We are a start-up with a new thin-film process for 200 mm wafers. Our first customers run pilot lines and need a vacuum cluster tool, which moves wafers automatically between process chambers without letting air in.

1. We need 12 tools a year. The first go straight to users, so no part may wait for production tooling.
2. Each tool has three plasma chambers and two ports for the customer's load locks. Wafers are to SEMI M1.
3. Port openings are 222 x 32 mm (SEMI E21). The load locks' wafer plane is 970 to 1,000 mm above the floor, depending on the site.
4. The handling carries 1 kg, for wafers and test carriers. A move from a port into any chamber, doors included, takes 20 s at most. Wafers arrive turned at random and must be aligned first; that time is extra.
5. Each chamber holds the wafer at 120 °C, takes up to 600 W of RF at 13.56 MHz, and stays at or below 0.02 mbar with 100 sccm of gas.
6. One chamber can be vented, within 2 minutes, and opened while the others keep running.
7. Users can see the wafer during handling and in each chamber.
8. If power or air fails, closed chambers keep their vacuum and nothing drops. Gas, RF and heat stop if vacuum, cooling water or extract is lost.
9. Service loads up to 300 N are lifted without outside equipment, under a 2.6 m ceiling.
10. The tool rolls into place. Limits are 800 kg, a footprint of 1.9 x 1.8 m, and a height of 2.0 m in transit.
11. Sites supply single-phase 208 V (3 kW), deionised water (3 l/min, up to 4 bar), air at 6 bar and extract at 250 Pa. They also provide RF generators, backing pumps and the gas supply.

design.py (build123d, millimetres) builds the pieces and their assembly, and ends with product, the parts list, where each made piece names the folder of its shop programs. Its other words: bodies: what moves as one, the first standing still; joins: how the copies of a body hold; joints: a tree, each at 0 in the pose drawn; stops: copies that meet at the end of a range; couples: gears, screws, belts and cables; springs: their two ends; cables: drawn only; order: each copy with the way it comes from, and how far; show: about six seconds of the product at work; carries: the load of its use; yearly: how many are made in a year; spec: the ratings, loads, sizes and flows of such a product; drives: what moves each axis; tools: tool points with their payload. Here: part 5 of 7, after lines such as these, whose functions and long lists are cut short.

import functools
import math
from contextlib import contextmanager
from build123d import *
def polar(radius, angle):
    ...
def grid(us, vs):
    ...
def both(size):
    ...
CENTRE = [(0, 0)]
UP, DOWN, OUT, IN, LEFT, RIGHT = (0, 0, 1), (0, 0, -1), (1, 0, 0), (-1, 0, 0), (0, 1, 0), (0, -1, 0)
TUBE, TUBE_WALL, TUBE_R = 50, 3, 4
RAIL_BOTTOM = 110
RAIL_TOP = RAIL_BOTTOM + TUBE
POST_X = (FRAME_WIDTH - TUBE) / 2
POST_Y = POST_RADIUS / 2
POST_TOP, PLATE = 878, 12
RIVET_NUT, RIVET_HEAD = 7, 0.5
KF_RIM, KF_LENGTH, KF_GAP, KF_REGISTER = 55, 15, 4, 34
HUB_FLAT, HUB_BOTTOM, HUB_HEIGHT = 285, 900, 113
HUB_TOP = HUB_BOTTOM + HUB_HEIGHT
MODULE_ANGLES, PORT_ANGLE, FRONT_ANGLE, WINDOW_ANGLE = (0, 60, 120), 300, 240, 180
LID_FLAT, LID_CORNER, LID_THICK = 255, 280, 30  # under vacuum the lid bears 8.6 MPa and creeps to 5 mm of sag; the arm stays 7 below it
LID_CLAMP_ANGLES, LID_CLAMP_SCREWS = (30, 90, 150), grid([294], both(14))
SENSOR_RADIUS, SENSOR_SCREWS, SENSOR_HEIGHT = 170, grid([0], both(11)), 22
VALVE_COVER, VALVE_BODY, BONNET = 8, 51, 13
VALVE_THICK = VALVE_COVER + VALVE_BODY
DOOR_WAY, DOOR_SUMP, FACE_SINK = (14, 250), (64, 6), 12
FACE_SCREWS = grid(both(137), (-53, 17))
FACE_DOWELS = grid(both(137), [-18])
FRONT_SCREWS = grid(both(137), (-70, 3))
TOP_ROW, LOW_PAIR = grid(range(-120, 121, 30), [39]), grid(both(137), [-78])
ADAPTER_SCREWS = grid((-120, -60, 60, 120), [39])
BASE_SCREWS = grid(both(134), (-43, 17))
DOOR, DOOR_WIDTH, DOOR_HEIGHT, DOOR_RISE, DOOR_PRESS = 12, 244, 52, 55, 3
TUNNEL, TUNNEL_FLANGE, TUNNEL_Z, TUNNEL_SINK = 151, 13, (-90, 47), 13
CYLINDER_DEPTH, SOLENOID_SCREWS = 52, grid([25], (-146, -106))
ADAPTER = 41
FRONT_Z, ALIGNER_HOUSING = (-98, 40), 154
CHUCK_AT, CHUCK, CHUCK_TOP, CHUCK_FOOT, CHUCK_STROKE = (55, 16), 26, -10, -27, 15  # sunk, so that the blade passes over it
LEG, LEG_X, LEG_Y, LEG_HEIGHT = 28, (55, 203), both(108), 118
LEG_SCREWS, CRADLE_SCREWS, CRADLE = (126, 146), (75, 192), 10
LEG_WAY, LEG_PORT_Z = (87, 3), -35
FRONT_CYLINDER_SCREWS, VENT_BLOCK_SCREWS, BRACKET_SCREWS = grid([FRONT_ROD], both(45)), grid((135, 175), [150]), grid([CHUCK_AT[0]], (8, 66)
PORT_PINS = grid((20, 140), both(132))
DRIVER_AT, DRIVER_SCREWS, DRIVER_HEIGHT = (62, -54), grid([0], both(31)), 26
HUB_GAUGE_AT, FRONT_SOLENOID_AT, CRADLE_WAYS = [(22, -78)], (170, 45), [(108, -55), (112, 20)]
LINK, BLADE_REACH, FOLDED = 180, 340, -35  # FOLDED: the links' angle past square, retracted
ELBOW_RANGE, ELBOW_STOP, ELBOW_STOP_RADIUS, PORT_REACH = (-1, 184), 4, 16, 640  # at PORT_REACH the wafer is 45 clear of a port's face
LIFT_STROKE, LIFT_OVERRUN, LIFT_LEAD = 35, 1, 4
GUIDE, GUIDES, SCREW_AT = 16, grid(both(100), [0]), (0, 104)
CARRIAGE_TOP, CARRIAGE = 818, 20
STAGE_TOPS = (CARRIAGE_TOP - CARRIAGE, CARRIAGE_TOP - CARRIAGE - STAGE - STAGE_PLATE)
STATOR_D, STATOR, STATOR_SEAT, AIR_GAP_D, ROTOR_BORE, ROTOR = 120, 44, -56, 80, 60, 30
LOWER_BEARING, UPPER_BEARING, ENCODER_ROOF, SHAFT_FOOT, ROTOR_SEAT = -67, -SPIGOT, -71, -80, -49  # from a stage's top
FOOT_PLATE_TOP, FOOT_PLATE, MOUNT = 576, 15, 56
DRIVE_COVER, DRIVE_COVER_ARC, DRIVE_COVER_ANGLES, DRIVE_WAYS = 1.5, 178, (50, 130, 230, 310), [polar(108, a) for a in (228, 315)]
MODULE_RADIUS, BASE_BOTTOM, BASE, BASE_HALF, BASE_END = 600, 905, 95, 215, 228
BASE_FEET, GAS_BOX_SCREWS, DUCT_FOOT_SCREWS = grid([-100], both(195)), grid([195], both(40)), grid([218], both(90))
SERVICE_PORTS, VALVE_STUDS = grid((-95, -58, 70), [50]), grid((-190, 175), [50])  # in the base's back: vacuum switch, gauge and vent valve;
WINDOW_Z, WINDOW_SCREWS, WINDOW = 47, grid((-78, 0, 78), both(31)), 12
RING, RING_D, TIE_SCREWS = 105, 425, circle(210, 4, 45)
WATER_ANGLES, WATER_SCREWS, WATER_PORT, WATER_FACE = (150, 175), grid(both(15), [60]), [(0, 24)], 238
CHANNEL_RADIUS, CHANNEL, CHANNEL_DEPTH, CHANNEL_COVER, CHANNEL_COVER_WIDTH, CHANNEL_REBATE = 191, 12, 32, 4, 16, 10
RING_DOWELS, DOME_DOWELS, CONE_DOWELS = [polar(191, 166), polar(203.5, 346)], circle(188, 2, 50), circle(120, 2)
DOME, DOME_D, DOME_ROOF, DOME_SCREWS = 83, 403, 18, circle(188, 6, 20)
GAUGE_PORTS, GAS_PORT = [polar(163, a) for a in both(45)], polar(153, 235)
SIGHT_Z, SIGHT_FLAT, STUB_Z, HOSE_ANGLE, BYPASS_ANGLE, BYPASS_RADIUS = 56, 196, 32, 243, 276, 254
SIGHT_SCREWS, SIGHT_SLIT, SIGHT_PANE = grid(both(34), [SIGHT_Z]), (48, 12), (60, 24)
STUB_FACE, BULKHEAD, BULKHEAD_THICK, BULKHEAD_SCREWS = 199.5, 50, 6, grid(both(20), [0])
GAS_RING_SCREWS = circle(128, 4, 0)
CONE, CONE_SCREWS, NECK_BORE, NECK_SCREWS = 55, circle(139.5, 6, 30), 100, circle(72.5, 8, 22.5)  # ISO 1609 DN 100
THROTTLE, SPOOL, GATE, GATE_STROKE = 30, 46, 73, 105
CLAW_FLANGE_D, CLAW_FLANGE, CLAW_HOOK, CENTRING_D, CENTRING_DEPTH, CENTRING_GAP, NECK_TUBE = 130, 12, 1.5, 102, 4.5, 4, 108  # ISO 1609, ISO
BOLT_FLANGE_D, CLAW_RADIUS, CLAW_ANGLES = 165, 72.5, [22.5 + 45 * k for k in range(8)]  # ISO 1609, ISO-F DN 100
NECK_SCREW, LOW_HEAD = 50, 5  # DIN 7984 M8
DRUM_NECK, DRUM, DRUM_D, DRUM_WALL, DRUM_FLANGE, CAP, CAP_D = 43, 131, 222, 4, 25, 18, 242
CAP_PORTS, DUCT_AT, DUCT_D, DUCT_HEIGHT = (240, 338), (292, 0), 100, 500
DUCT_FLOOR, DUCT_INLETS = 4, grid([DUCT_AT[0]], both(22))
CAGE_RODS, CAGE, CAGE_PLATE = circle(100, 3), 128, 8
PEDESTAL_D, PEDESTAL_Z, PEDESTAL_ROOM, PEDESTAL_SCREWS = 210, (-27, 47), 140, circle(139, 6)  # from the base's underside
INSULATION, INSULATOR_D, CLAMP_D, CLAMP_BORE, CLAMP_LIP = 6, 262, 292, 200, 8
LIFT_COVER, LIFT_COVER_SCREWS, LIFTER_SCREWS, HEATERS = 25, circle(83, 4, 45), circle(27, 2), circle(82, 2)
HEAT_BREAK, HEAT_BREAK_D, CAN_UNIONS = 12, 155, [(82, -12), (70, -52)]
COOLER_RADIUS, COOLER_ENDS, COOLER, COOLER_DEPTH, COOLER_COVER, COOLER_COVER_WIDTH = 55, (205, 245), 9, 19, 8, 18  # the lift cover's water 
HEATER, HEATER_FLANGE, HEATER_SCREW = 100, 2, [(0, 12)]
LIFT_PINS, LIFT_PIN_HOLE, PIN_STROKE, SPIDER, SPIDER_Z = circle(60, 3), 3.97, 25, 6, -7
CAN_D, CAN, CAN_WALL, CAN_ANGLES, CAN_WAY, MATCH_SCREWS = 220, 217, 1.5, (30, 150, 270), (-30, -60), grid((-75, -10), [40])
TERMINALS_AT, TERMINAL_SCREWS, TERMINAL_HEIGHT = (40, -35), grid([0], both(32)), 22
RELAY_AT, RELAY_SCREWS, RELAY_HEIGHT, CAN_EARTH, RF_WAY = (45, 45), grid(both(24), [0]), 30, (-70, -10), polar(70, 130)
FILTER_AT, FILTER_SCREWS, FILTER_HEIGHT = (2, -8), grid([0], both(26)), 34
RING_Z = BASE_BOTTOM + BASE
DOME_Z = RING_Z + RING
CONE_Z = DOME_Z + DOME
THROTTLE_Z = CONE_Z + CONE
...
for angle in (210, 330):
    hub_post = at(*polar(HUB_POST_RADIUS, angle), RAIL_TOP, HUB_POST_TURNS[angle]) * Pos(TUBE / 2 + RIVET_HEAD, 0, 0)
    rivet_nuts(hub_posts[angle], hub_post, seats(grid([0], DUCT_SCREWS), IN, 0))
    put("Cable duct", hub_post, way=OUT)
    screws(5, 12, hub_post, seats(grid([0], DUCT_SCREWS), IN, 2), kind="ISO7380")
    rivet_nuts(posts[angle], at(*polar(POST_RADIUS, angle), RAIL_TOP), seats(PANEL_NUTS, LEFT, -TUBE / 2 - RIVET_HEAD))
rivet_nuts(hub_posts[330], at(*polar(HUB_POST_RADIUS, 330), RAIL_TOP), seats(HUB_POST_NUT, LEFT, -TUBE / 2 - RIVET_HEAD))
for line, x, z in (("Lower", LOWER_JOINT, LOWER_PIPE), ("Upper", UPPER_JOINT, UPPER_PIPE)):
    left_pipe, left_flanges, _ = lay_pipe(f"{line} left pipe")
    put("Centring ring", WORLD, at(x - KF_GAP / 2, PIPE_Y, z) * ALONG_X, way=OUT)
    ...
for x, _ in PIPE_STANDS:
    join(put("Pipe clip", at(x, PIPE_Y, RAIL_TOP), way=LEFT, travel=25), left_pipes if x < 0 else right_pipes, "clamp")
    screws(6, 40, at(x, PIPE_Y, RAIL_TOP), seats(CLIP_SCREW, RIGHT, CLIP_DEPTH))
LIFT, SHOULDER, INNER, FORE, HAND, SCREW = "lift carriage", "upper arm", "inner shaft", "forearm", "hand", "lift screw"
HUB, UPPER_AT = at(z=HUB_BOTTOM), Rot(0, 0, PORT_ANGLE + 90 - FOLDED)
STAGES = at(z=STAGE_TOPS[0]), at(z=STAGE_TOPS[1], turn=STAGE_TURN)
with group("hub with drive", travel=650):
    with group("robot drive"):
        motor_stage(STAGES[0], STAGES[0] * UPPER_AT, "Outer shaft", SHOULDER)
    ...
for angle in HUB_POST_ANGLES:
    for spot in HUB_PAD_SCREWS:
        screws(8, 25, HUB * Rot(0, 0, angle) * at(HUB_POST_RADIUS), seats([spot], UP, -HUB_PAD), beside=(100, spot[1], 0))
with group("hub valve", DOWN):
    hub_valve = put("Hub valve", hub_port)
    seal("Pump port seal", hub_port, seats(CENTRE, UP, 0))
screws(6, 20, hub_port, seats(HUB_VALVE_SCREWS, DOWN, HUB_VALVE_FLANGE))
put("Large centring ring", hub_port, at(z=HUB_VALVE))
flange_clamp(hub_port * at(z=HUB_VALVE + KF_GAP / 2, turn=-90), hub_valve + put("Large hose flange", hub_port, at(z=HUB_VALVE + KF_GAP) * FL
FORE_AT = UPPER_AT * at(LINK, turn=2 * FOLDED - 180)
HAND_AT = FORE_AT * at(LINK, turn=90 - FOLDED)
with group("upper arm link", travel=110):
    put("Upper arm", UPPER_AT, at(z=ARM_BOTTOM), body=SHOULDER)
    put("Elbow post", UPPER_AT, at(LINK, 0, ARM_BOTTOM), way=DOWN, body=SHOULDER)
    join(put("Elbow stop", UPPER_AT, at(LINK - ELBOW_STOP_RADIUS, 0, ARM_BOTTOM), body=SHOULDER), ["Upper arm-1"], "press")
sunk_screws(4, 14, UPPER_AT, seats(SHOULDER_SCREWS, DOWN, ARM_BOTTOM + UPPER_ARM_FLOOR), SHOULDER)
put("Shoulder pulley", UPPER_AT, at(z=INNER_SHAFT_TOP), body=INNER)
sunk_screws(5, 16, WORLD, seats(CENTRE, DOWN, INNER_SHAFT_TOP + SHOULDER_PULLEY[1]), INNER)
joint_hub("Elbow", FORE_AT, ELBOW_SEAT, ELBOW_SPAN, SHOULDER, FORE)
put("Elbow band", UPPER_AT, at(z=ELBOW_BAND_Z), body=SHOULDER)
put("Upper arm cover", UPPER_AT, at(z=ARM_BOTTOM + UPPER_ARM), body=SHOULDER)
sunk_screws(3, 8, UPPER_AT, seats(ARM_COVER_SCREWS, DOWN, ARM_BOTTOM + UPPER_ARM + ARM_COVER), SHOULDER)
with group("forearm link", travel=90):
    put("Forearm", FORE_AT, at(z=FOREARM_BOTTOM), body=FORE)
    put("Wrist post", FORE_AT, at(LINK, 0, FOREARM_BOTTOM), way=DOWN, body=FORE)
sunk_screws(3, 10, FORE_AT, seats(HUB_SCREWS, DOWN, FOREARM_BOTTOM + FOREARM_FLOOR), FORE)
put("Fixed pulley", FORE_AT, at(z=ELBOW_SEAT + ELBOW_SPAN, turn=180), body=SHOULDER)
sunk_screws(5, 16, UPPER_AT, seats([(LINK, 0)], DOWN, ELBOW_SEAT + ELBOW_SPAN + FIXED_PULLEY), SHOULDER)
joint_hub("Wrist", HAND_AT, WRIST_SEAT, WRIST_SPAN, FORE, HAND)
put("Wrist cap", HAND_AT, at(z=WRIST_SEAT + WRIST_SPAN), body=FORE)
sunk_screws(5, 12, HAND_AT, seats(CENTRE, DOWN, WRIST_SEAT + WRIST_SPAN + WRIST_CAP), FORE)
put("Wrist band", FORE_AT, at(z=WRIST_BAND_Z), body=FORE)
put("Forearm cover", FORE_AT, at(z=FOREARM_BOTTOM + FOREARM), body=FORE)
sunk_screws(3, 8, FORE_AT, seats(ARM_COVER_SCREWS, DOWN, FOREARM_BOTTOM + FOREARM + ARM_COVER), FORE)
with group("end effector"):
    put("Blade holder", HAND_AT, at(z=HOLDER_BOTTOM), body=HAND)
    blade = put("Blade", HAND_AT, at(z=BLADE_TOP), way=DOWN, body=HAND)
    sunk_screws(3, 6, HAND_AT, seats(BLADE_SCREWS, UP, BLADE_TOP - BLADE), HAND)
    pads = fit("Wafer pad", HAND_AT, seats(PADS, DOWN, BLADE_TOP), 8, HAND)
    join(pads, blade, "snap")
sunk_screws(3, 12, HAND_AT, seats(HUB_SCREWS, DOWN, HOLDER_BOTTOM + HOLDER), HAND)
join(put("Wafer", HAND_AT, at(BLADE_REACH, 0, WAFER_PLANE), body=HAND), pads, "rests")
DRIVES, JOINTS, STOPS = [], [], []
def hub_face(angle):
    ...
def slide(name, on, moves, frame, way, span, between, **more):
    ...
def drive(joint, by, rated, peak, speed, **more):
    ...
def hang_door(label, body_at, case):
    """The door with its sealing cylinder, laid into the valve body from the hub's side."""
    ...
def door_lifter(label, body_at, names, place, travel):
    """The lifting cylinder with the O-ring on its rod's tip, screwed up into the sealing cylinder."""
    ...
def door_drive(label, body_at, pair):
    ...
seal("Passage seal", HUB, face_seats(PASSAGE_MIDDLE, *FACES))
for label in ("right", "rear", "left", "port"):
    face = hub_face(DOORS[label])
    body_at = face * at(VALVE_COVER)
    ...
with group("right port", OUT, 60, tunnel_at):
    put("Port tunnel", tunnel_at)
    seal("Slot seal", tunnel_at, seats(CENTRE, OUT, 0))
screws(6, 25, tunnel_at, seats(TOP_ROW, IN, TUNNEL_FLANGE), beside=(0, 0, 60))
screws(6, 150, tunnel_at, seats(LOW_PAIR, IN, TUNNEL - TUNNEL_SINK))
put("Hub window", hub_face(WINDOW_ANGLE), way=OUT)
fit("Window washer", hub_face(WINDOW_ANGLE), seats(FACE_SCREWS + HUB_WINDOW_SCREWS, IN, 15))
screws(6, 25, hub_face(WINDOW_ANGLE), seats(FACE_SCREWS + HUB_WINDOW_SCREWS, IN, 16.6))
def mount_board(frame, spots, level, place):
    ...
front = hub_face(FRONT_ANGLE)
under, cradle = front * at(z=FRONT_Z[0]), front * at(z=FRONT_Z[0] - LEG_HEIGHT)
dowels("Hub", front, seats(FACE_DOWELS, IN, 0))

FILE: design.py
with group("front port", OUT, 80, front):
    put("Aligner housing", front)
    aligner = unit(under * at(*CHUCK_AT), ("Aligner motor", "frame"), ("Aligner seal", "frame"), ("Aligner quill", "aligner quill"), ("Aligner spindle", "aligner"), way=DOWN, travel=100)
    fit("Edge sensor", under, seats(EDGE_SENSOR_AT, UP, 0))
    fit("Hub gauge", under, seats(HUB_GAUGE_AT, UP, 0))
    with group("chuck", frame=front, path=[(0, 0, 9), (130, 0, 0)]):
        put("Aligner chuck", front, at(*CHUCK_AT, CHUCK_FOOT), body="aligner")
        join(seal("Chuck ring", front * at(*CHUCK_AT, CHUCK_FOOT), CHUCK_FACE, "aligner"), ["Aligner chuck-1"], "glue")  # vacuum epoxy
    dowels("Aligner housing", front, seats(FACE_DOWELS, IN, ALIGNER_HOUSING))
    body_at = front * at(ALIGNER_HOUSING)
    with group("front valve", OUT, 60, front):
        hang_door("front", body_at, put("Front valve body", body_at))
    screws(6, 50, body_at, seats(FRONT_SCREWS, IN, VALVE_BODY - FACE_SINK))
    for side, y in zip(("left", "right"), LEG_Y):
        with group(f"{side} cradle leg", DOWN):
            put("Cradle leg", under, at(y=y))
            seal("Stem seal", under * at(y=y), seats([LEG_WAY], DOWN, 0))
            if side == "right":
                fit("Vent elbow", under * at(y=y), LEG_PORT)
    screws(6, 25, under, seats(grid(LEG_SCREWS, LEG_Y), UP, -14))
    door_drive("front", body_at, door_lifter("front", body_at, ("Front cylinder", "Front rod"), under, 110))
    screws(6, 16, under, seats(FRONT_CYLINDER_SCREWS, UP, -FRONT_FLANGE))
    with group("cradle", DOWN, 130):
        put("Cradle plate", cradle)
        put("Motor rest", cradle)
        put("Vent block", cradle)
        screws(6, 20, cradle, seats(BRACKET_SCREWS + VENT_BLOCK_SCREWS, UP, -CRADLE))
        unit(cradle * VENT_PORT[0], *still("Vent valve", "Vent knob"))
        fit("Hose nipple", cradle, VENT_OUTLET)
        put("Stepper driver", cradle, at(*DRIVER_AT))
        screws(4, 12, cradle, seats(shifted(DRIVER_SCREWS, DRIVER_AT), DOWN, 4))
        put("Door solenoid", cradle, FRONT_SOLENOID, way=DOWN)
        screws(4, 40, cradle * FRONT_SOLENOID, seats(SOLENOID_SCREWS, LEFT, -72))
    screws(6, 20, cradle, seats(grid(CRADLE_SCREWS, LEG_Y), UP, -CRADLE))
    fit("Port pin", front, seats(PORT_PINS, DOWN, FRONT_Z[1]))
    mount_board(front, PORT_BOARD_HOLES, FRONT_Z[1], [at(*PORT_BOARD_AT, FRONT_Z[1] + STANDOFF, 90)])
for pair in (FACE_SCREWS[:2], FACE_SCREWS[2:]):
    screws(6, 25, front, seats(pair, IN, TUNNEL_FLANGE), beside=(0, pair[0][0] / 3, 0))
unit(under * at(y=LEG_Y[0]) * LEG_PORT[0], *still("Roughing valve", "Roughing actuator", "Roughing switch"), travel=25)

seal("Lid seal", HUB, seats(CENTRE, DOWN, HUB_HEIGHT))
put("Hub lid", at(z=HUB_TOP))
put("Lid clamp", WORLD, *swung([at(LID_CORNER + 2, 0, HUB_TOP)], *LID_CLAMP_ANGLES))
screws(6, 50, WORLD, swung(seats(LID_CLAMP_SCREWS, DOWN, HUB_TOP + LID_THICK + 10), *LID_CLAMP_ANGLES))
cover_switch(HUB, LID_SWITCH)
put("Wafer sensor", WORLD, *swung([at(SENSOR_RADIUS, 0, HUB_TOP + LID_THICK)], *FACES))
screws(4, 30, WORLD, swung(seats(shifted(SENSOR_SCREWS, (SENSOR_RADIUS, 0)), DOWN, HUB_TOP + LID_THICK + SENSOR_HEIGHT), *FACES))


# ---- Process modules
def module_at(angle, z=0):
    return Rot(0, 0, angle) * Pos(MODULE_RADIUS, 0, z)


def lower_module(label, angle):
    base, adapter = module_at(angle, BASE_BOTTOM), hub_face(angle) * at(VALVE_THICK)
    with group(f"{label} module base", frame=base, path=[(10, 0, 0), (0, 0, 650)]):
        put("Module base", base)
        dowels("Module base", base, seats(shifted(FACE_DOWELS, (0, SLOT_Z)), OUT, -BASE_HALF))
        dowels("Module base", base, seats(RING_DOWELS, DOWN, BASE))
        with group(f"{label} adapter", IN, 40, base):
            put("Module adapter", adapter)
            seal("Slot seal", adapter, seats(CENTRE, OUT, 0) + seats(CENTRE, IN, ADAPTER))
        screws(6, 45, adapter, seats(BASE_SCREWS, OUT, 7))
        seal("Window seal", base, WINDOW_SEATS)
        for place in WINDOW_SEATS:
            with group(f"{label} window {WINDOW_SEATS.index(place) + 1}", frame=base * place):
                put("Module window", base * place)
                put("Quartz pane", base * place, way=DOWN)
            fit("Pane washer", base * place, seats(WINDOW_SCREWS, DOWN, WINDOW))
            screws(5, 20, base * place, seats(WINDOW_SCREWS, DOWN, WINDOW + 1))
        seal("Pedestal seal", base, seats(CENTRE, UP, 0))
        pins, lifter = f"{label} pins", base * at(z=LIFTER_TOP)
        with group(f"{label} pedestal", DOWN, 100):
            join(put("Lift cover", lifter), put("Cooler cover", lifter, at(z=CHANNEL_REBATE - COOLER_COVER), way=DOWN), "weld")  # electron beam, with a shim of 4047 filler in the gap all round; tested at 6 bar
            fit("Hose nipple", lifter, seats(COOLER_PORTS, UP, CHANNEL_REBATE - COOLER_COVER))
            seal("Rod seal", lifter, seats(CENTRE, UP, 0))
            seal("Lift cover seal", lifter, seats(CENTRE, DOWN, LIFT_COVER))
            put("Heat break", lifter, at(z=LIFT_COVER))
            pair = unit(lifter, ("Pin lifter", "frame"), ("Lifter rod", pins), way=DOWN, travel=80)
            screws(5, 16, lifter, seats(LIFTER_SCREWS, UP, -8))
            spider = put("Pin spider", base, at(z=SPIDER_Z), body=pins)
            screws(5, 16, base, seats(CENTRE, DOWN, SPIDER_Z + SPIDER), pins)
            join(put("Lift pin", base, *spots_at(LIFT_PINS, SPIDER_Z), body=pins), spider, "press")
            with group(f"{label} electrode", travel=90):
                pedestal = put("Pedestal", base)
                seal("Lift cover seal", base, seats(CENTRE, UP, PEDESTAL_Z[0]))
            rf_screw = LIFT_COVER_SCREWS[1]
            screws(5, 50, lifter, seats([spot for spot in LIFT_COVER_SCREWS if spot != rf_screw], UP, 0))
            put("RF lug", lifter, at(*rf_screw, 0, math.degrees(math.atan2(*rf_screw[::-1]))) * FLIPPED, way=DOWN)
            screws(5, 50, lifter, seats([rf_screw], UP, -1.5))
            put("Heater", lifter, *swung([at(*HEATERS[0])], 0, 180), way=DOWN, travel=120)
            screws(4, 10, lifter, swung(seats(shifted(HEATER_SCREW, HEATERS[0]), UP, -HEATER_FLANGE), 0, 180))
            with group(f"{label} upper insulator", travel=80):
                put("Upper insulator", base)
                seal("Pedestal seal", base, seats(CENTRE, UP, -INSULATION))
            put("Lower insulator", base, at(z=CLAMP_SEAT), way=DOWN, travel=180)
            put("Pedestal clamp", base, way=DOWN, travel=180)
        screws(6, 40, base, seats(PEDESTAL_SCREWS, UP, CLAMP_UNDER))
        join(put("Focus ring", base, at(z=RING_LEDGE)), pedestal, "rests")
        can = base * at(z=CAN_BOTTOM)
        put("Can", can, way=DOWN, travel=160)
        screws(4, 10, can, can_seats(CAN_SCREW_HEIGHTS[1], CAN_D / 2), kind="ISO7380")
        cover_switch(base, CAN_SWITCH)
        with group(f"{label} can floor", DOWN):
            floor = put("Can floor", can)
            join(put("Can grommet", can, at(*CAN_WAY, CAN_FLOOR), travel=20), floor, "snap")
            fit("Water union", can, seats(CAN_UNIONS, UP, 0))
            cover_switch(can, FLOOR_SWITCH)
            put("Terminal block", can, at(*TERMINALS_AT, CAN_FLOOR))
            put("Heater control", can, at(*RELAY_AT, CAN_FLOOR))
            put("RF filter", can, at(*FILTER_AT, CAN_FLOOR))
            screws(4, 12, can, seats(CAN_UNIT_SCREWS, DOWN, CAN_FLOOR + 4))
            put("Earth lug", can, at(*CAN_EARTH, CAN_FLOOR, 180))
            screws(5, 10, can, seats([CAN_EARTH], DOWN, CAN_FLOOR + 1.5), kind="ISO7380")
            put("Matching box", can, way=DOWN)
            screws(5, 20, can, seats(MATCH_SCREWS, DOWN, CAN_FLOOR))
        screws(4, 10, can, can_seats(CAN_SCREW_HEIGHTS[0], CAN_D / 2), kind="ISO7380")
    slide(pins, "frame", pins, lifter, UP, (0, PIN_STROKE), [pair, pair])
    drive(pins, pair, 150, 150, 15)
    screws(6, 45, adapter, seats(ADAPTER_SCREWS, IN, ADAPTER - 7))
    screws(6, 45, adapter, seats(LOW_PAIR, IN, ADAPTER - 7), beside=(0, 0, -100), sunk=7)
    for x, y in BASE_FEET:
        put("Module shim", base, at(x, y, POST_TOP + PLATE - BASE_BOTTOM), way=OUT, travel=50)
    screws(10, 45, base, seats(BASE_FEET, UP, POST_TOP - BASE_BOTTOM))


def small_clamp(joint, flanges):
    for turn in (90, 270):
        join(put("Small clamp jaw", joint * Rot(0, 0, turn), way=OUT, travel=40), flanges, "clamp")


def couple(host, face, name="Small hose flange", turn=0):
    """Clamps a fitting to the host's KF 16 flange, with a centring ring between them; gives the fitting and its place."""
    put("Small centring ring", face, travel=10)
    place = face * at(z=KF_GAP, turn=turn)
    fitting = put(name, place, travel=10)
    small_clamp(face * at(z=KF_GAP / 2), host + fitting)
    return fitting, place

def chamber(label, angle):
    ring, dome, cone = (module_at(angle, z) for z in (RING_Z, DOME_Z, CONE_Z))
    seal("Chamber seal", ring, seats(CENTRE, DOWN, 0))
    with group(f"{label} wall ring", travel=130):
        join(put("Wall ring", ring), put("Channel cover", ring, at(z=CHANNEL_REBATE - CHANNEL_COVER), way=DOWN), "weld")  # electron beam, with a shim of 4047 filler in the gap all round; tested at 6 bar
        dowels("Wall ring", ring, seats(DOME_DOWELS, DOWN, RING))
        for turn in WATER_ANGLES:
            block = ring * Rot(0, 0, turn)
            with group(f"{label} water block {turn}", OUT, 60, block):
                put("Water block", block)
                seal("Water port seal", block, seats(WATER_PORT, OUT, RING_D / 2))
            screws(5, 30, block, seats(WATER_SCREWS, IN, WATER_FACE - 6))
            fit("Hose nipple", block, seats(WATER_INLET, DOWN, WATER_BLOCK_Z[1]))
    screws(10, 120, ring, seats(TIE_SCREWS, DOWN, RING))
    seal("Chamber seal", dome, seats(CENTRE, DOWN, 0))
    with group(f"{label} dome", travel=130):
        put("Dome", dome)
        put("Gas ring", dome, at(z=DOME - DOME_ROOF), way=DOWN, travel=80)
        screws(5, 20, dome, seats(GAS_RING_SCREWS, UP, DOME - DOME_ROOF - 10))
        dowels("Dome", dome, seats(CONE_DOWELS, DOWN, DOME))
        seal("Sight seal", dome, SIGHT_SEAT)
        unit(dome, *still("Sight frame", "Sight pane"), way=IN)
        screws(4, 14, dome, seats(SIGHT_SCREWS, OUT, -SIGHT_FLAT - 7))
        bypass = dome * at(z=STUB_Z, turn=BYPASS_ANGLE)
        valve, joint = put("Bypass valve", bypass, way=OUT), bypass * seats([(BYPASS_RADIUS, 0)], LEFT, BYPASS_JOINT)[0]
        seal("Rod seal", dome, [HOSE_SEAT])
        put("Small centring ring", joint, at(z=-KF_GAP / 2))
        hose = put("Bypass hose", bypass, way=RIGHT)
        screws(4, 14, dome, bulkhead_screws(HOSE_SEAT, BULKHEAD_THICK))
        small_clamp(joint, valve + hose)
        couple(valve, bypass * BYPASS_OUTLET)
    screws(8, 90, dome, seats(DOME_SCREWS, DOWN, DOME - 9))
    seal("Cone seal", cone, seats(CENTRE, DOWN, 0))
    put("Cone", cone)
    screws(5, 16, cone, seats(CONE_SCREWS, DOWN, CONE_RIM))


def fittings(label, angle):
    cone = module_at(angle, CONE_Z)
    fit("Gas inlet", cone, seats([GAS_PORT], DOWN, 0), 10)
    ports, used = seats(GAUGE_PORTS, DOWN, 0), int(label != "right")
    fit("Port plug", cone, [ports[1 - used]])
    if label == "right":
        fit("Gauge riser", cone, [ports[used]])
        fit("Ring post", module_at(angle, RING_Z), RING_POST_SEATS)
    if label == "left":
        fit("Water elbow", module_at(angle, DOME_Z), WATER_ELBOW_SEAT)
    if label == "rear":
        fit("Short manometer", cone, [ports[used]])
    else:
        unit(cone * ports[used] * at(z=GAUGE_RISER * (label == "right"), turn=180 * (label == "right")), *still("Gauge stem", "Manometer", *["Stem clamp"] * (label == "right")))


def services(label, angle):
    """What stands on the back of a module's base"""
    base = module_at(angle, BASE_BOTTOM)
    for name, seat in zip(("Vacuum switch", "Chamber gauge", "Nitrogen valve"), SERVICE_SEATS):
        fit(name, base, [seat])
    valve_at = base * Pos(BASE_END - STUB_FACE, *VALVE_STUDS[label != "left"]) * Rot(-90, 0, 0)
    valve = put("Foreline valve", valve_at, way=OUT)
    couple(valve, valve_at * BYPASS_INLET)
    tee, tee_at = couple(valve, valve_at * BYPASS_OUTLET, "Foreline tee", 90 if label == "left" else -90)
    for port in (TEE_OUTLET, TEE_BRANCH * Rot(0, 0, 90)):
        couple(tee, tee_at * port)


def claws(face, angles, outward=None):
    """Claws bolted to a face of the gate valve, which hook into the ISO-K flange on it. outward: they come round the flange from that side, clear of the throttle's drive."""
    for angle in angles:
        place, path = face * Rot(0, 0, angle), [(0, 0, CLAW_THREAD + 0.5), (31, 0, 0)]
        if outward is not None:
            path.append((0, math.copysign(120, Vector(heading(place, LEFT)).dot(Vector(polar(1, outward)))), 0))
        put("Claw clamp", place, path=path)


def tower(label, angle, gate_heading, tower_heading, eye_heading):
    throttle, spool_at = module_at(angle, THROTTLE_Z), module_at(angle, SPOOL_Z)
    vane, plate = f"{label} throttle", f"{label} gate"
    seal("Neck seal", throttle, seats(CENTRE, DOWN, 0))
    parts = unit(throttle, *still("Blue throttle drive" if label == "rear" else "Red throttle drive", "Throttle dial", "Throttle plug", "Throttle ring"), ("Throttle vane", vane))
    JOINTS.append({"name": vane, "type": "hinge", "on": "frame", "moves": vane, "at": list((throttle * at(z=THROTTLE / 2)).position), "axis": heading(throttle, OUT), "range": [0, 90]})
    drive(vane, parts[-2:], 2.5, 2.5, 90)
    with group(f"{label} spool"):
        join(put("Spool", spool_at), put("Claw flange", spool_at, at(z=SPOOL - CENTRING_GAP, turn=gate_heading - angle) * FLIPPED), "weld")  # TIG from inside, vacuum tight
        seal("Neck seal", spool_at, seats(CENTRE, UP, 0))
    fit("Neck screw", spool_at, seats(NECK_SCREWS, DOWN, SPOOL_FOOT - LOW_HEAD), NECK_SCREW + SPOOL)
    put("Neck centring ring", spool_at, at(z=SPOOL - CENTRING_GAP))
    centre = polar(MODULE_RADIUS, angle)
    gate_at, drum, cap = at(*centre, GATE_Z, gate_heading), at(*centre, DRUM_Z, tower_heading), at(*centre, CAP_Z, tower_heading)
    parts = unit(gate_at, *still("Gate valve", "Gate cylinder", "Gate end cap", "Gate solenoid", "Gate switch"), ("Gate plate", plate))
    pair = [parts[0], parts[-1]]
    slide(plate, "frame", plate, gate_at * at(GATE_STROKE, 0, sum(GATE_PLATE_Z) / 2), OUT, (-GATE_STROKE, 0), [pair, pair])
    drive(plate, pair, 950, 950, 50)
    claws(gate_at * GATE_FACES[0], CLAW_ANGLES, angle)
    put("Neck centring ring", gate_at, at(z=GATE))
    fit("Pump stud", gate_at, GATE_HOLES[len(CLAW_ANGLES):])
    with group(f"{label} tower"):
        step(lay("Drum neck", gate_at * at(z=GATE + CENTRING_GAP)) + lay("Drum", drum * at(z=DRUM_NECK)) + lay("Drum flange", drum * at(z=DRUM_NECK + DRUM))
             + lay("Pump cap", cap) + lay("Ribbed housing", cap * at(z=CAP)) + lay("Pump cartridge", cap))
        seal("Rod seal", cap, [FORELINE_SEAT])
        elbow = put("Foreline elbow", cap, FORELINE_SEAT)
        screws(4, 14, cap, bulkhead_screws(FORELINE_SEAT, BULKHEAD_THICK))
        couple(elbow, cap * FORELINE_SEAT * ELBOW_OUTLET * Rot(0, 0, 90))
        if label == "rear":
            unit(cap * CAP_PORT_SEATS[1], *still("Purge valve", "Purge coil"))
        else:
            fit("Purge plug", cap, CAP_PORT_SEATS[1:], 10)
        screws(8, 20, cap, seats(CAGE_RODS, DOWN, CAP + 12), kind="ISO4026")
        put("Cage rod", cap, *spots_at(CAGE_RODS, CAP))
        with group(f"{label} cage plate"):
            put("Cage plate", cap, at(z=CAP + CAGE))
            put("Lifting eye", at(*centre, CAP_Z + CAP + CAGE + CAGE_PLATE, eye_heading))
            put("Eye nut", cap * at(z=CAP + CAGE), FLIPPED, way=DOWN)
        screws(8, 20, cap, seats(CAGE_RODS, DOWN, CAP + CAGE + CAGE_PLATE), kind="ISO7380")
    for turn in CLAW_ANGLES:
        put("Pump nut", gate_at * at(z=GATE + CLAW_REACH, turn=turn) * at(CLAW_RADIUS), path=[(0, 0, 10), (45, 0, 0)])


MODULES = list(zip(("right", "rear", "left"), MODULE_ANGLES))
for module in MODULES:
    lower_module(*module)
for module in MODULES:
    chamber(*module)
for module, *headings in zip(MODULES, GATE_HEADINGS, TOWER_HEADINGS, EYE_HEADINGS):
    tower(*module, *headings)
for module in MODULES:
    fittings(*module)
    services(*module)


def extract_spigots(frame, places, wall):
    fit("Extract spigot", frame, places, 12)
    fit("Gland nut", frame, [place * Pos(0, 0, -wall) * FLIPPED for place in places], 10)


# The extract duct draws on both gas boxes. Its elbow stands uncoupled, as the machine is shipped.
duct_at = module_at(MODULE_ANGLES[2], RING_Z)
duct_foot = put("Duct foot", duct_at, way=OUT)
screws(6, 25, duct_at, seats(DUCT_FOOT_SCREWS, DOWN, PLATE))
extract_spigots(duct_at, seats(DUCT_INLETS, UP, 0), DUCT_FLOOR)
duct = put("Exhaust duct", duct_at, at(*DUCT_AT, DUCT_FLOOR))
join(duct, duct_foot + put("Duct elbow", duct_at, at(*DUCT_AT, DUCT_FLOOR + DUCT_HEIGHT, 200), travel=110), "glue")

# ---- Crane
MAST, JIB, TROLLEY_BODY = "mast", "jib", "trolley"
column_at, pin_at, jib_at = at(*COLUMN_AT, RAIL_BOTTOM), at(*COLUMN_AT, COLUMN_TOP, JIB_HEADING), at(*COLUMN_AT, JIB_BOTTOM, JIB_HEADING)
trolley_at = jib_at * at(TROLLEY_AT)
column = step(lay("Crane column", column_at) + lay("Crane mast", at(*COLUMN_AT, RAIL_BOTTOM, JIB_HEADING), body=MAST), UP, 1100)
screws(8, 30, column_at, seats(COLUMN_SCREWS, UP, -PLATE))
slew_pin = put("Slew pin", pin_at, travel=90, body=MAST)
join(column[1:], slew_pin, "glue")  # retaining compound
put("Slew stop", pin_at, at(-SLEW_STOP_RADIUS, 0, SLEW_FLANGE), body=MAST)
cord_bracket = pin_at * at(z=-CORD_BRACKET)
put("Cord bracket", cord_bracket, way=OUT, body=MAST)
screws(5, 12, cord_bracket, seats(CORD_BRACKET_SCREWS, UP, 0), MAST)
put("Cord eye", cord_bracket, at(*CORD_EYE_AT), way=DOWN, travel=20, body=MAST)
pendant_at = pin_at * at(*CORD_EYE_AT, -PENDANT_DROP) * Pos(PENDANT_THICK / 2, 0, 0) * Rot(45, 0, 0)
step(lay("Pendant", pendant_at, body="pendant") + lay("Pendant button", pendant_at * at(z=22), pendant_at * at(z=-20), body="pendant") + lay("Pendant stop", pendant_at * at(z=-54), body="pendant"), OUT, 120, pin_at)
CORD_GRIP = cord_bracket * Pos(*CORD_EYE_AT, -CORD_EYE_DROP)
with group("jib", travel=600):
    jib_head = put("Jib head", jib_at, body=JIB)
    join(put("Slew bush", jib_at, way=DOWN, body=JIB) + put("Slew bush", jib_at, at(z=JIB_HEAD) * FLIPPED, body=JIB), jib_head, "press")
    bars = put("Jib bar", jib_at, *[at(BAR_START, 0, z) * ALONG_X for z in BAR_Z], way=OUT, travel=80, body=JIB)
    screws(10, 16, jib_at, [place * Pos(0, 0, BAR / 2 - BAR_FLAT + 16 - 36) for place in BAR_SCREWS], JIB, "ISO4026")
    with group("trolley", OUT, 1050, jib_at):
        block = put("Trolley", trolley_at, body=TROLLEY_BODY)
        join(put("Trolley bushing", trolley_at, at(-TROLLEY / 2, 0, BAR_Z[0]) * ALONG_X, way=IN, travel=90, body=TROLLEY_BODY), block, "glue")  # retaining compound
        saddle = put("Trolley saddle", trolley_at, at(z=TROLLEY_HEIGHT), body=TROLLEY_BODY)
        join(put("Trolley bushing", trolley_at, at(-35, 0, BAR_Z[1]) * ALONG_X, way=OUT, travel=90, body=TROLLEY_BODY), saddle, "glue")
        screws(6, 60, trolley_at, seats(TROLLEY_SCREWS, DOWN, TROLLEY_HEIGHT + SADDLE - SADDLE_SINK), TROLLEY_BODY)
        for turn in (0, 180):
            cheek = trolley_at * Rot(0, 0, turn) * Pos(0, -TROLLEY_WIDTH / 2, 0) * Rot(90, 0, 0)
            put("Trolley cheek", cheek, body=TROLLEY_BODY)
            screws(5, 16, cheek, seats(CHEEK_SCREWS, DOWN, CHEEK), TROLLEY_BODY)
        hook = put("Hook", trolley_at, way=DOWN, body=TROLLEY_BODY)
    drag = put("Trolley drag", trolley_at, *spots_at(DRAG_AT, BAR_Z[0] - BAR / 2 + 0.02), way=DOWN, travel=40, body=TROLLEY_BODY)
    end_plate = put("Jib end plate", jib_at, at(JIB_END), way=OUT, travel=80, body=JIB)
    put("Bar washer", jib_at, *[at(JIB_END + END_PLATE, 0, z) * ALONG_X for z in BAR_Z], way=OUT, body=JIB)
    put("Bar nut", jib_at, *[at(JIB_END + END_PLATE + 3, 0, z) * ALONG_X for z in BAR_Z], way=OUT, body=JIB)
put("Slew cap", pin_at, at(z=SLEW_PIN_TOP), body=MAST)
screws(10, 25, pin_at, seats(CENTRE, DOWN, SLEW_PIN_TOP + 6), MAST)
slew_clamp = fit("Slew clamp", jib_at, SLEW_CLAMP_SEAT, 40, JIB)


# ---- Boxes
def fill_box(frame, units):
    for name in units:
        put(name, frame, *spots_at(UNITS[name][1], SHEET), travel=140)
        screws(4, 8, frame, seats(shifted(unit_screws(name), *UNITS[name][1]), UP, 0), kind="ISO7380")


def open_box(name, frame, size, ways):
    """A box with the nuts for its lid, and its cable glands."""
    case = put(name, frame)
    join(fit("Clinch nut", frame, [place * FLIPPED for place in lid_screws(size, -SHEET)], 6), case, "press")
    fit("Cable gland", frame, ways, 12)
    fit("Gland nut", frame, [way * Pos(0, 0, -SHEET) * FLIPPED for way in ways], 10)
    return case


def lid_place(frame, size):
    return frame * at(z=size[2] + LID_GAP + SHEET) * FLIPPED


def shut_box(name, frame, size):
    lid = put(name, lid_place(frame, size), way=DOWN, travel=40)
    screws(4, 8, frame, lid_screws(size, SHEET + LID_PLAY), kind="ISO7380")
    return lid


power_at = at(*LOW_BOX_AT, RAIL_TOP + BEARER)
with group("power box", path=[(0, 0, 5), (-480, 0, 0)]):
    open_box("Power box", power_at, LOW_BOX, LOW_BOX_WAYS)
    put("Handle", power_at, Plane((-LOW_BOX[0] / 2, 0, HANDLE_SCREWS[0].position.Z), x_dir=LEFT, z_dir=IN).location, way=IN)
    screws(4, 8, power_at, HANDLE_SCREWS, kind="ISO7380")
    fit("Breaker", power_at, seats(BREAKER_AT, LEFT, -LOW_BOX[1] / 2))
    fit("Breaker nut", power_at, seats(BREAKER_AT, RIGHT, SHEET - LOW_BOX[1] / 2))
    put("Mains inlet", power_at, at(y=-LOW_BOX[1] / 2), way=RIGHT)
    screws(4, 8, power_at, seats(INLET_SCREWS, RIGHT, SHEET - LOW_BOX[1] / 2), kind="ISO7380")
    screws(5, 12, power_at, seats(EARTH_AT, UP, 0), kind="ISO7380")
    fit("Earth lug", power_at, seats(EARTH_AT, DOWN, SHEET))
    fit("Earth nut", power_at, seats(EARTH_AT, DOWN, SHEET + 1.5))
    fit("Fan", power_at, seats([FAN_AT], OUT, LOW_BOX[0] / 2 - SHEET))
    screws(4, 8, power_at, FAN_SEATS, kind="ISO7380")
    fill_box(power_at, LOW_BOX_UNITS)
screws(6, 8, power_at, seats(LOW_BOX_SCREWS, DOWN, SHEET), beside=(0, 0, 160))
shut_box("Power box lid", power_at, LOW_BOX)

left_gas_at = Plane((-POST_X - TUBE / 2 - RIVET_HEAD, POST_Y - GAS_BOX_HOLES[0][1], GAS_BOX_Z), x_dir=UP, z_dir=IN).location
right_gas_at = Plane((GAS_BOX_X, 0, BASE_BOTTOM - GAS_BOX[0] / 2), x_dir=UP, z_dir=OUT).location
rivet_nuts(posts[150], left_gas_at, seats(GAS_BOX_HOLES, DOWN, 0))
for label, gas_at, screw_size, fixings in (("left", left_gas_at, (5, 12), seats(GAS_BOX_HOLES, DOWN, SHEET)), ("right", right_gas_at, (6, 30), seats(GAS_BOX_HANGERS, OUT, CLEAT_FACE))):
    with group(f"{label} gas box", UP, 120, gas_at):
        case = open_box("Gas box" if label == "left" else "Hung gas box", gas_at, GAS_BOX, GAS_BOX_WAYS)
        extract_spigots(gas_at, seats(GAS_BOX_PORT, *GAS_BOX_WALLS[label]), SHEET)
        if label == "left":
            join(fit("Box plug", gas_at, PLUG_SEAT, 15), case, "snap")
        else:
            put("Box cleat", gas_at, at(CLEAT_FACE), travel=100)
            screws(5, 10, gas_at, cleat_seats(GAS_BOX[1] / 2), kind="ISO7380")
        put("Gas interlock", gas_at, at(y=GAS_BOX[1] / 2), way=LEFT)
        screws(4, 8, gas_at, seats(INTERLOCK_SCREWS, LEFT, GAS_BOX[1] / 2 - SHEET), kind="ISO7380")
        fill_box(gas_at, GAS_BOX_UNITS)
    screws(*screw_size, gas_at, fixings)
    with group(f"{label} gas box lid", UP, 40, gas_at):
        lid_at = lid_place(gas_at, GAS_BOX)
        join(put("Gas box lid", lid_at), put("Lid gasket", lid_at, at(z=SHEET)), "glue")
    screws(4, 8, gas_at, lid_screws(GAS_BOX, SHEET + LID_PLAY), kind="ISO7380")

meter_at = at(POST_X + TUBE / 2 + RIVET_HEAD, -POST_Y, METER_Z)
rivet_nuts(posts[330], meter_at, seats(CENTRE, IN, 0))
put("Flow meter", meter_at, way=OUT)
screws(5, 25, meter_at, seats(CENTRE, IN, 14))

control_at = Plane((CONTROL_BOX_AT[0], BRACKET_Y - CONTROL_BOX[1] / 2, CONTROL_BOX_AT[1]), x_dir=UP, z_dir=IN).location
with group("control box", UP, 140, control_at):
    open_box("Control box", control_at, CONTROL_BOX, CONTROL_BOX_WAYS)
    fill_box(control_at, CONTROL_BOX_UNITS)
    mount_board(control_at, BOARD_POSTS, SHEET, [at(x, y, SHEET + STANDOFF, 90) for x, y in BOARDS_AT])
    fit("Standoff nut", control_at, seats(BOARD_POSTS, UP, 0), 8)
    fit("Air regulator", control_at, seats(REGULATOR_AT, UP, 0))
    fit("Regulator nut", control_at, seats(REGULATOR_AT, DOWN, SHEET))
screws(6, 10, control_at, seats(CONTROL_BOX_SCREWS, LEFT, CONTROL_BOX[1] / 2 - SHEET))
door = shut_box("Control box door", control_at, CONTROL_BOX)  # screwed on
door_at = lid_place(control_at, CONTROL_BOX)
join(fit("Door latch", door_at, seats(LATCHES, UP, 0), 40) + fit("Stop button", door_at, seats(STOP_BUTTON_AT, UP, 0), 40), door, "snap")


# ======== Motion

def hinge(name, on, moves, frame, span=None, **more):
    JOINTS.append({"name": name, "type": "hinge", "on": on, "moves": moves, "at": list(frame.position), "axis": list(UP), **({"range": list(span)} if span else {}), **more})


def stretch(reach):
    """The upper arm's swing from retracted to that reach of the wafer's centre."""
    return math.degrees(math.asin((reach - BLADE_REACH) / 2 / LINK)) - FOLDED


slide("lift", "frame", LIFT, at(*GUIDES[0], CARRIAGE_TOP), UP, (-LIFT_OVERRUN, LIFT_STROKE), [["Guide bushing-1", "Stop collar-1"], ["Guide bushing-1", "Stop collar-3"]])
hinge("lift screw", "frame", SCREW, at(*SCREW_AT, FOOT_PLATE_TOP - 10))
hinge("shoulder", LIFT, SHOULDER, at(z=STAGE_TOPS[0]), (-185 - math.ceil(stretch(PORT_REACH)), 185))
hinge("elbow rotor", SHOULDER, INNER, at(z=PILOT_SEAT + 3))
hinge("elbow", SHOULDER, FORE, FORE_AT * at(z=ELBOW_SEAT + ELBOW_SPAN / 2), ELBOW_RANGE)
STOPS.extend({"joint": "elbow", "at": end, "between": ["Elbow stop-1", "Elbow pulley-1"]} for end in ELBOW_RANGE)
hinge("wrist", FORE, HAND, HAND_AT * at(z=WRIST_SEAT + WRIST_SPAN / 2))
slide("aligner lift", "frame", "aligner quill", under * at(*CHUCK_AT), UP, (0, CHUCK_STROKE), [aligner[::2]] * 2)
hinge("aligner", "aligner quill", "aligner", under * at(*CHUCK_AT))
slide("crane lift", "frame", MAST, at(*COLUMN_AT, 1100), UP, (0, CRANE_STROKE), [column, column])
hinge("crane slew", MAST, JIB, jib_at * at(z=JIB_HEAD / 2), both(SLEW), after={"crane lift": CRANE_STROKE}, holds_by=slew_clamp + slew_pin)
STOPS.extend({"joint": "crane slew", "at": end, "between": ["Slew stop-1", "Jib head-1"]} for end in both(SLEW))
slide("trolley", JIB, TROLLEY_BODY, trolley_at * at(z=BAR_Z[0]), OUT, (JIB_HEAD_X[1] + TROLLEY / 2 - TROLLEY_AT, JIB_END - TROLLEY / 2 - TROLLEY_AT), [block + jib_head, block + end_plate], after={"crane lift": CRANE_STROKE}, holds_by=drag + bars[:1])
JOINTS.append({"name": "pendant", "type": "cord", "on": MAST, "moves": "pendant", "at": list(CORD_GRIP.position), "axis": list(DOWN), "range": [0, 50]})
drive("lift", ["Lift motor-1", "Lift motor shaft-1"], 450, 1300, 42, brake=True)
drive("shoulder", ["Stator-1", "Rotor-1"], 6, 18, 120)
drive("elbow", ["Stator-2", "Rotor-2"], 5.5, 5.5, 240, **{"with": "shoulder"})  # its current is limited to what the band bears
drive("aligner lift", aligner[::2], 60, 60, 15)
drive("aligner", aligner[2:], 0.4, 0.4, 180)
drive("crane lift", column, 1500, 1500, 15, brake=True)  # no brake but a screw that locks itself
COUPLES = [
    {"follows": "lift screw", "drive": "lift", "ratio": -360 / LIFT_LEAD, "between": ["Ball screw-1", "Ball nut-1"], "unit": True},
    {"follows": "elbow rotor", "drive": "elbow", "between": ["Shoulder pulley-1", "Elbow pulley-1"], "belt": "Elbow band-1"},
    {"follows": "wrist", "drive": "elbow", "ratio": -0.5, "between": ["Wrist pulley-1", "Fixed pulley-1"], "belt": "Wrist band-1"},  # seen from the forearm, the fixed pulley turns against the elbow
]


def arm(angle, reach=None):
    """The shoulder and elbow that point the blade at a hub face, retracted or at that reach."""
    swing = stretch(reach) if reach else 0
    return {"shoulder": (angle - PORT_ANGLE + 180) % 360 - 180 - swing, "elbow": 2 * swing}


SHOW = [
    {"move": {"port seal": -DOOR_PRESS, "right seal": -DOOR_PRESS}, "seconds": 0.2},
    {"move": {"port door": -DOOR_RISE, "right door": -DOOR_RISE}, "seconds": 0.5},
    {"move": arm(PORT_ANGLE, PORT_REACH), "seconds": 1},
    {"move": {"lift": 10}, "seconds": 0.3},
    {"move": arm(PORT_ANGLE), "seconds": 1},
    {"move": {**arm(MODULE_ANGLES[0]), "aligner lift": CHUCK_STROKE, "aligner": 180}, "seconds": 0.6},
    {"move": arm(MODULE_ANGLES[0], MODULE_RADIUS), "seconds": 1},
    {"move": {"right pins": 20, "lift": 0}, "seconds": 0.4},
    {"move": {"right pins": 0}, "seconds": 0.3},
    {"move": arm(MODULE_ANGLES[0]), "seconds": 1},
    {"move": {"crane lift": CRANE_STROKE, "right door": 0, "port door": 0}, "seconds": 1},
    {"move": {"crane slew": 50, "trolley": 565, "right seal": 0, "port seal": 0, "right throttle": 60}, "seconds": 1},
]


# ======== Cables and hoses

CABLES = []
LEAD, LOOM, AIR, BRAID, TAN, BROWN = "black rubber", "#a6aab0 plastic", "#2f6fd8 plastic", "#85836a plastic", "#c49c4c plastic", "#a35a2c plastic"
EARTH = "#58b030 plastic"
RED, ORANGE, WIRE_YELLOW, WHITE, GAS_LINE = "#d81e14 plastic", "#f06a14 plastic", "#f0d028 plastic", "white plastic", "stainless steel"
COIL_PAIR = (ORANGE, -2), (LEAD, 2)  # a solenoid's switched 24 V lead and its 0 V lead, side by side


def cable(diameter, finish, *points, frame=WORLD):
    """A point is a place, or coordinates in the frame; (body, point) if it rides on a moving body. The cable runs through them in smooth curves."""
    stops = [point if isinstance(point, tuple) and isinstance(point[0], str) else ("frame", point) for point in points]
    spots = [(spot if isinstance(spot, Location) else frame * Pos(*spot)).position for _, spot in stops]
    ways = [(b - a).normalized() for a, b in zip(spots, spots[1:])]
    turns = [(a + b).normalized() for a, b in zip(ways[:1] + ways, ways + ways[-1:])]
    CABLES.append({"d": diameter, "finish": finish, "through": [[body, [round(k, 1) for k in spot], [round(k, 3) for k in way]] for (body, _), spot, way in zip(stops, spots, turns)]})


def out_of(way, across=0, reach=20):
    """Straight out through a gland or grommet."""
    return [way * Pos(across, 0, z) for z in (-reach, 0, max(reach, 20))]


def into(way, across=0):
    return out_of(way, across)[::-1]


def lead_from(place, reach=20):
    """The first stretch of a lead: square to its socket."""
    return [place, place * Pos(0, 0, reach)]


def lead_to(place, reach=20):
    return lead_from(place, reach)[::-1]


def socket(frame, spot, way, level):
    return frame * seats([spot], way, level)[0]


def terminal(frame, name, copy=0, across=0):
    (length, _, height), spots = UNITS[name]
    return frame * Pos(spots[copy][0] + length / 2 - 7, spots[copy][1] + across, SHEET + height - 14)


def coil(start, end, radius, turns, body, end_body=None):
    """The points of a coiled cord, four to a turn."""
    axis, length = Plane(start, z_dir=Vector(end) - Vector(start)).location, math.dist(start, end)
    return [(end_body if end_body and k > 2 * turns else body, axis * Pos(*polar(radius, 90 * k), length * k / 4 / turns)) for k in range(4 * turns + 1)]


def dust_cap(place, tail):
    cable(17, RED, place, place * Pos(*(Vector(tail).normalized() * 26)))


POWER_WAYS, CONTROL_WAYS = [power_at * way for way in LOW_BOX_WAYS], [control_at * way for way in CONTROL_BOX_WAYS]
CONTACTOR, MOTOR_RAIL, CONTROL_RAIL, SAFETY = (terminal(power_at, name) for name in ("Contactor", "Motor supply", "Control supply", "Safety relay"))
ACTUATOR_RAIL, FUSES, LIMITER = (terminal(power_at, name) for name in ("Actuator supply", "Fuse block", "Crane limiter"))
BREAKER_BACK = socket(power_at, BREAKER_AT[0], RIGHT, 12 - LOW_BOX[1] / 2)
PLUG_TOP = BOARD_THICK + 7

CONTROL_BOARDS = PLACES["Valve board"][1:]

# Rails: 208 V 16 A from the fused inlet, through the breaker. Ahead of the contactor: only the control supply, 24 V 10 A, for the controller, safety relay, servo logic, sensors and the power box's fan.
# Behind it: the heaters, the motor supply (48 V 12.5 A: robot, pumps) and the actuator supply (24 V 14.6 A: crane, aligner, valve boards, every solenoid, throttles, gas).
# Each 24 V branch has its fuse: crane 6.3 A, aligner driver 4 A, the control box's three valve boards 2.5 A (their plugs bear 3 A), the front port's board 1 A,
# manifold with dump valve and door solenoids 2.5 A, each module 2.5 A, controller with sensors 2.5 A, safety relay with servo logic and fan 2 A.
# Each pump's 48 V branch has its fuse too, 3.15 A. Fan (0.1 A): 3 mm leads, 24 V from the fuse block and 0 V to the control supply; it runs whenever the breaker is on.
# The stop button, or the pendant's, opens the safety relay. At once it shuts the gas valves, opens the RF generators' interlock, lets the dump valve exhaust the air,
# and has the servo drives brake the arm (safe stop 1, about 1 degree); 0.2 s later it drops the contactor, which leaves no drive with power, and the lift's brake falls in.
# In a power cut the servo drives short their motors' windings. Without air a shut door stays sealed by its springs, and a shut gate stays locked.
# Each module has an interlock chain, wired to the safety relay and not through the controller: its vacuum switch, the switches at its can and can floor, its heaters' cut-outs,
# the water's flow switch and its gas box's pressure switch. If one opens, the module's contactor drops: two poles cut the heaters, one the gas valves, one the RF generator's interlock.
# The vacuum switch also serves as the dome's lid switch, as no chamber can be opened under vacuum. The hub lid's switch stops the servo drives and lets the dump valve exhaust the doors' air.
# Lift motor, brake and encoder: servo drive 1, 6 mm cable. Shoulder and elbow: drives 2 and 3, 6 mm cables that part to each stage's power and signal sockets.
# Heaters (2 x 1.4 A) of each module: contactor, the module's own contactor, 13 mm cable with earth to the terminal block in its can, the fused temperature controller and the RF filter beside it.
# That cable's other cores carry the interlock chain, and 24 V and CAN for the bypass, foreline and nitrogen valves, chamber gauge, throttle, gas valves and flow controllers
# (the left ones: through the control box). The servo drives hang on the same CAN.
# Crane motor: 24 V 5 A from its limiter, which the pendant switches through the coiled cords.
# Gate solenoids, gate switches and manometers: that module's valve board (24 V, 0.6 A), 9 mm loom. Pumps: 48 V 2 A each from the fuse block to their own drives, on cores of the same loom.
# The pumps', the stop button's and the safety relay's cores pass through the control box in its 12 mm loom, and aren't drawn apart
# Door solenoids, reed switches, wafer sensors, the hub's valve and its gauge: the controller, ring lead under the hub. Roughing valve and front door: the front port's valve board.
# Aligner motors (2 A a phase), their encoders and the edge sensor: the stepper driver on the cradle, which has its own 24 V and CAN cores in the ring lead.
# Doors and pin lifters take 4.9 bar air from the manifold through the blue ring, a bundle of tubes that is drawn as one
# The gate valves' air runs in the modules' looms, and isn't drawn apart

# ---- In the power box
cable(5, LEAD, *lead_from(socket(power_at, INLET_WAY[0], RIGHT, -LOW_BOX[1] / 2), 12), (-645, -140, 185), (-665, -135, 195), *lead_to(BREAKER_BACK, 10))
cable(5, LEAD, *lead_from(BREAKER_BACK, 10), (-660, -115, 220), (-495, 105, 265), (-340, 145, 285), *lead_to(CONTACTOR))
cable(4, LEAD, *lead_from(BREAKER_BACK, 10), (-645, -100, 225), (-530, 25, 255), *lead_to(CONTROL_RAIL))
cable(3, EARTH, socket(power_at, INLET_WAY[0], RIGHT, -LOW_BOX[1] / 2), (-630, -170, 210), (-655, -150, 185), power_at * Pos(*EARTH_AT[0], SHEET + 3) * Pos(-34, 0, 0), power_at * Pos(*EARTH_AT[0], SHEET + 3) * Pos(-20, 0, 0))
cable(5, LEAD, *lead_from(CONTACTOR), (-370, 100, 290), (-425, -60, 260), *lead_to(MOTOR_RAIL))
cable(4, LEAD, *lead_from(CONTACTOR), (-375, 172, 280), (-440, 170, 240), *lead_to(ACTUATOR_RAIL))
cable(4, RED, *lead_from(terminal(power_at, "Actuator supply", 0, -18)), (-450, 105, 245), *lead_to(terminal(power_at, "Fuse block", 0, 14)))
cable(4, ORANGE, *lead_from(terminal(power_at, "Control supply", 0, -25)), (-465, 32, 245), *lead_to(terminal(power_at, "Fuse block", 0, -14)))
cable(4, RED, *lead_from(terminal(power_at, "Fuse block", 0, 7)), (-418, 65, 240), *lead_to(terminal(power_at, "Crane limiter", 0, -12)))
cable(3, ORANGE, *lead_from(terminal(power_at, "Fuse block", 0, -7)), (-412, 45, 275), (-340, 55, 290), *lead_to(SAFETY))
cable(4, RED, *lead_from(terminal(power_at, "Motor supply", 0, 45)), (46, 4, 80), *lead_to(FUSES, 32), frame=power_at)
FAN_TERMINAL = socket(power_at, (LOW_BOX[0] / 2 - SHEET - FAN_DEPTH / 2, FAN_AT[0]), DOWN, FAN_AT[1] + FAN / 2)
cable(3, ORANGE, *lead_from(terminal(power_at, "Fuse block", 0, -7), 36), (64, 72, 86), (130, 84, 92), (180, 88, 101), *lead_to(FAN_TERMINAL, 6), frame=power_at)
cable(3, LEAD, *lead_from(terminal(power_at, "Control supply", 0, 35), 30), (64, 92, 72), (130, 94, 88), (180, 93, 101), *lead_to(FAN_TERMINAL * Pos(0, 5, 0), 6), frame=power_at)
for copy in range(3):  # each module's contactor: 208 V, its coil, the pair to its RF generator's interlock, and its fused 24 V
    mains, coil_lead, pair = (terminal(power_at, "Module contactor", copy, across) for across in (-18, -10, -3))
    x = UNITS["Module contactor"][1][copy][0]
    cable(4, LEAD, *lead_from(CONTACTOR), (110, 105, 112), (52, 60, 108), (x / 2 + 30, -100, 108), *lead_to(mains, 45), frame=power_at)
    cable(3, ORANGE, *lead_from(terminal(power_at, "Safety relay", 0, -14)), (110, 12, 118), (x / 2 + 35, -100, 116), *lead_to(coil_lead, 52), frame=power_at)
    cable(3, ORANGE, *lead_from(pair, 40), (x / 2 + 20, -100, 102), RF_INTERLOCK := power_at * Pos(42, 70, 100), frame=power_at)
    cable(3, RED, *lead_from(FUSES * Pos(6 * copy - 62, -17, 14), 12), (x + 20, -110, 64), (x + 28, -145, 66), *lead_to(terminal(power_at, "Module contactor", copy, 3), 16), frame=power_at)
cable(4, ORANGE, RF_INTERLOCK, (-385, 150, 278), (-322, 172, 268), *out_of(POWER_WAYS[4] * Pos(0, 6.5, 0)), (-330, 330, 225), (-350, 635, 230))  # to the RF generators
cable(3, ORANGE, *lead_from(SAFETY), (-315, 120, 290), *lead_to(CONTACTOR))
for copy in range(3):
    cable(4, RED, *lead_from(terminal(power_at, "Motor supply", 0, 15 * (copy - 1)), 40), (-395, -85, 280), *lead_to(terminal(power_at, "Servo drive", copy, -10), 18))
BUS = [terminal(power_at, "Servo drive", copy) for copy in range(3)]
for start, end in zip([SAFETY] + BUS[:0:-1], BUS[::-1]):
    cable(3, WHITE, *lead_from(start, 14), Pos((start.position + end.position) / 2 + (-25, 0, 26)), *lead_to(end, 14))

# ---- Servo cables, with a loop for the lift's stroke
SERVO_LEADS = [[*lead_from(terminal(power_at, "Servo drive", copy, 10), 18), power_at * Pos(186, 50, 114), power_at * Pos(180, 140, 108), *out_of(POWER_WAYS[4], 6.5 * (copy - 1))] for copy in range(3)]
cable(6, LEAD, *SERVO_LEADS[0], (-350, 300, 300), (-170, 190, 365), *lead_to(socket(at(*SCREW_AT), (0, FOOT_PLATE_TOP - 150), OUT, -21), 30))
DRIVE_ENTRIES = [out_of(at(*way, FOOT_PLATE_TOP - FOOT_PLATE / 2)) for way in DRIVE_WAYS]
STAGE_PLUGS = [[(LIFT, stage * SOCKET_SEAT[0] * Rot(0, 0, turn) * Pos(x, 0, z)) for x, z in ((22, 47), (6, 41), (0, 26), (0, 20))] for stage, turn in zip(STAGES, (180, 90))]
cable(6, LEAD, *SERVO_LEADS[1], (-290, 295, 300), (-155, 60, 420), (-75, -80, 490), *DRIVE_ENTRIES[0], (*polar(108, 215), 640), (*polar(108, 218), 700), (*polar(110, 238), 722), *STAGE_PLUGS[0])
cable(6, LEAD, *SERVO_LEADS[2], (-260, 270, 280), (-110, 35, 405), (70, -75, 455), *DRIVE_ENTRIES[1], (*polar(108, 328), 630), (*polar(108, 333), 675), (*polar(108, 317), 705), (*polar(110, 301), 670), *STAGE_PLUGS[1])
for stage, plugged in zip(STAGES, STAGE_PLUGS):
    power, signal = stage * SOCKET_SEAT[0], stage * SIGNAL_SEAT[0]
    cable(4, LEAD, plugged[2], *[(LIFT, spot) for spot in ((*polar(96, 255), -78), (*polar(103, 228), -78), signal * Pos(3, 0, 32), signal * Pos(0, 0, 20))], frame=stage)
    cable(4, RED, *[(LIFT, spot) for spot in (power * Pos(0, 0, -8), (0, -53, -75), (0, -52, -65), (0, -52, STATOR_SEAT))], frame=stage)
    cable(4, LEAD, *[(LIFT, spot) for spot in (signal * Pos(0, 0, -8), (-48, -23, -77), (-50, -14, ENCODER_ROOF - 5))], frame=stage)

# ---- The thick cables: heaters, earth and controls of each module
CAN_WAYS = [module_at(angle, BASE_BOTTOM + CAN_BOTTOM) * Pos(*CAN_WAY, CAN_FLOOR / 2) for angle in MODULE_ANGLES]


def into_can(k, angle, across, pole):
    """Up through a can's floor, beside the other leads, and over to its terminal block."""
    x, y = (to - at_ for to, at_ in zip(TERMINALS_AT, CAN_WAY))
    u, v = polar(across, angle)
    top = CAN_FLOOR / 2 + TERMINAL_HEIGHT
    return [CAN_WAYS[k] * Pos(*spot) for spot in ((u, v, -35), (u, v, 0), (u, v, 35), ((u + x) / 2, (v + y + pole) / 2, 78 - u), (x, y + pole, top + 18), (x, y + pole, top))]


FEEDS = [[*lead_from(terminal(power_at, "Module contactor", k, 14), 8), terminal(power_at, "Module contactor", k, 50) * Pos(-12, 0, 42), way * Pos(0, 0, -110), *out_of(way, reach=25)] for k, way in enumerate(POWER_WAYS[:3])]
cable(13, LEAD, *FEEDS[0], (-700, 315, 260), (-730, 305, 350), (-705, 180, 470), (-640, 135, 580), (-565, 105, 680), (-445, 120, 690), (-330, 285, 565), (-195, 410, 515), (-240, 495, 550), *into_can(2, 0, 0, 0))
cable(13, LEAD, *FEEDS[1], (-665, 320, 270), (-695, 310, 345), (-675, 185, 465), (-620, 105, 580), (-560, 90, 670), (-420, 100, 665), (-140, 365, 565), (250, 375, 515), (315, 460, 555), *into_can(1, 0, 0, 0))
cable(13, LEAD, *FEEDS[2], (-650, 390, 250), (-690, 260, 365), (-665, 165, 470), (-610, 110, 575), (-555, 65, 670), (-400, 45, 635), (-115, 195, 460), (200, 100, 400), (445, -55, 480), (550, -65, 565), *into_can(0, 0, 0, 0))
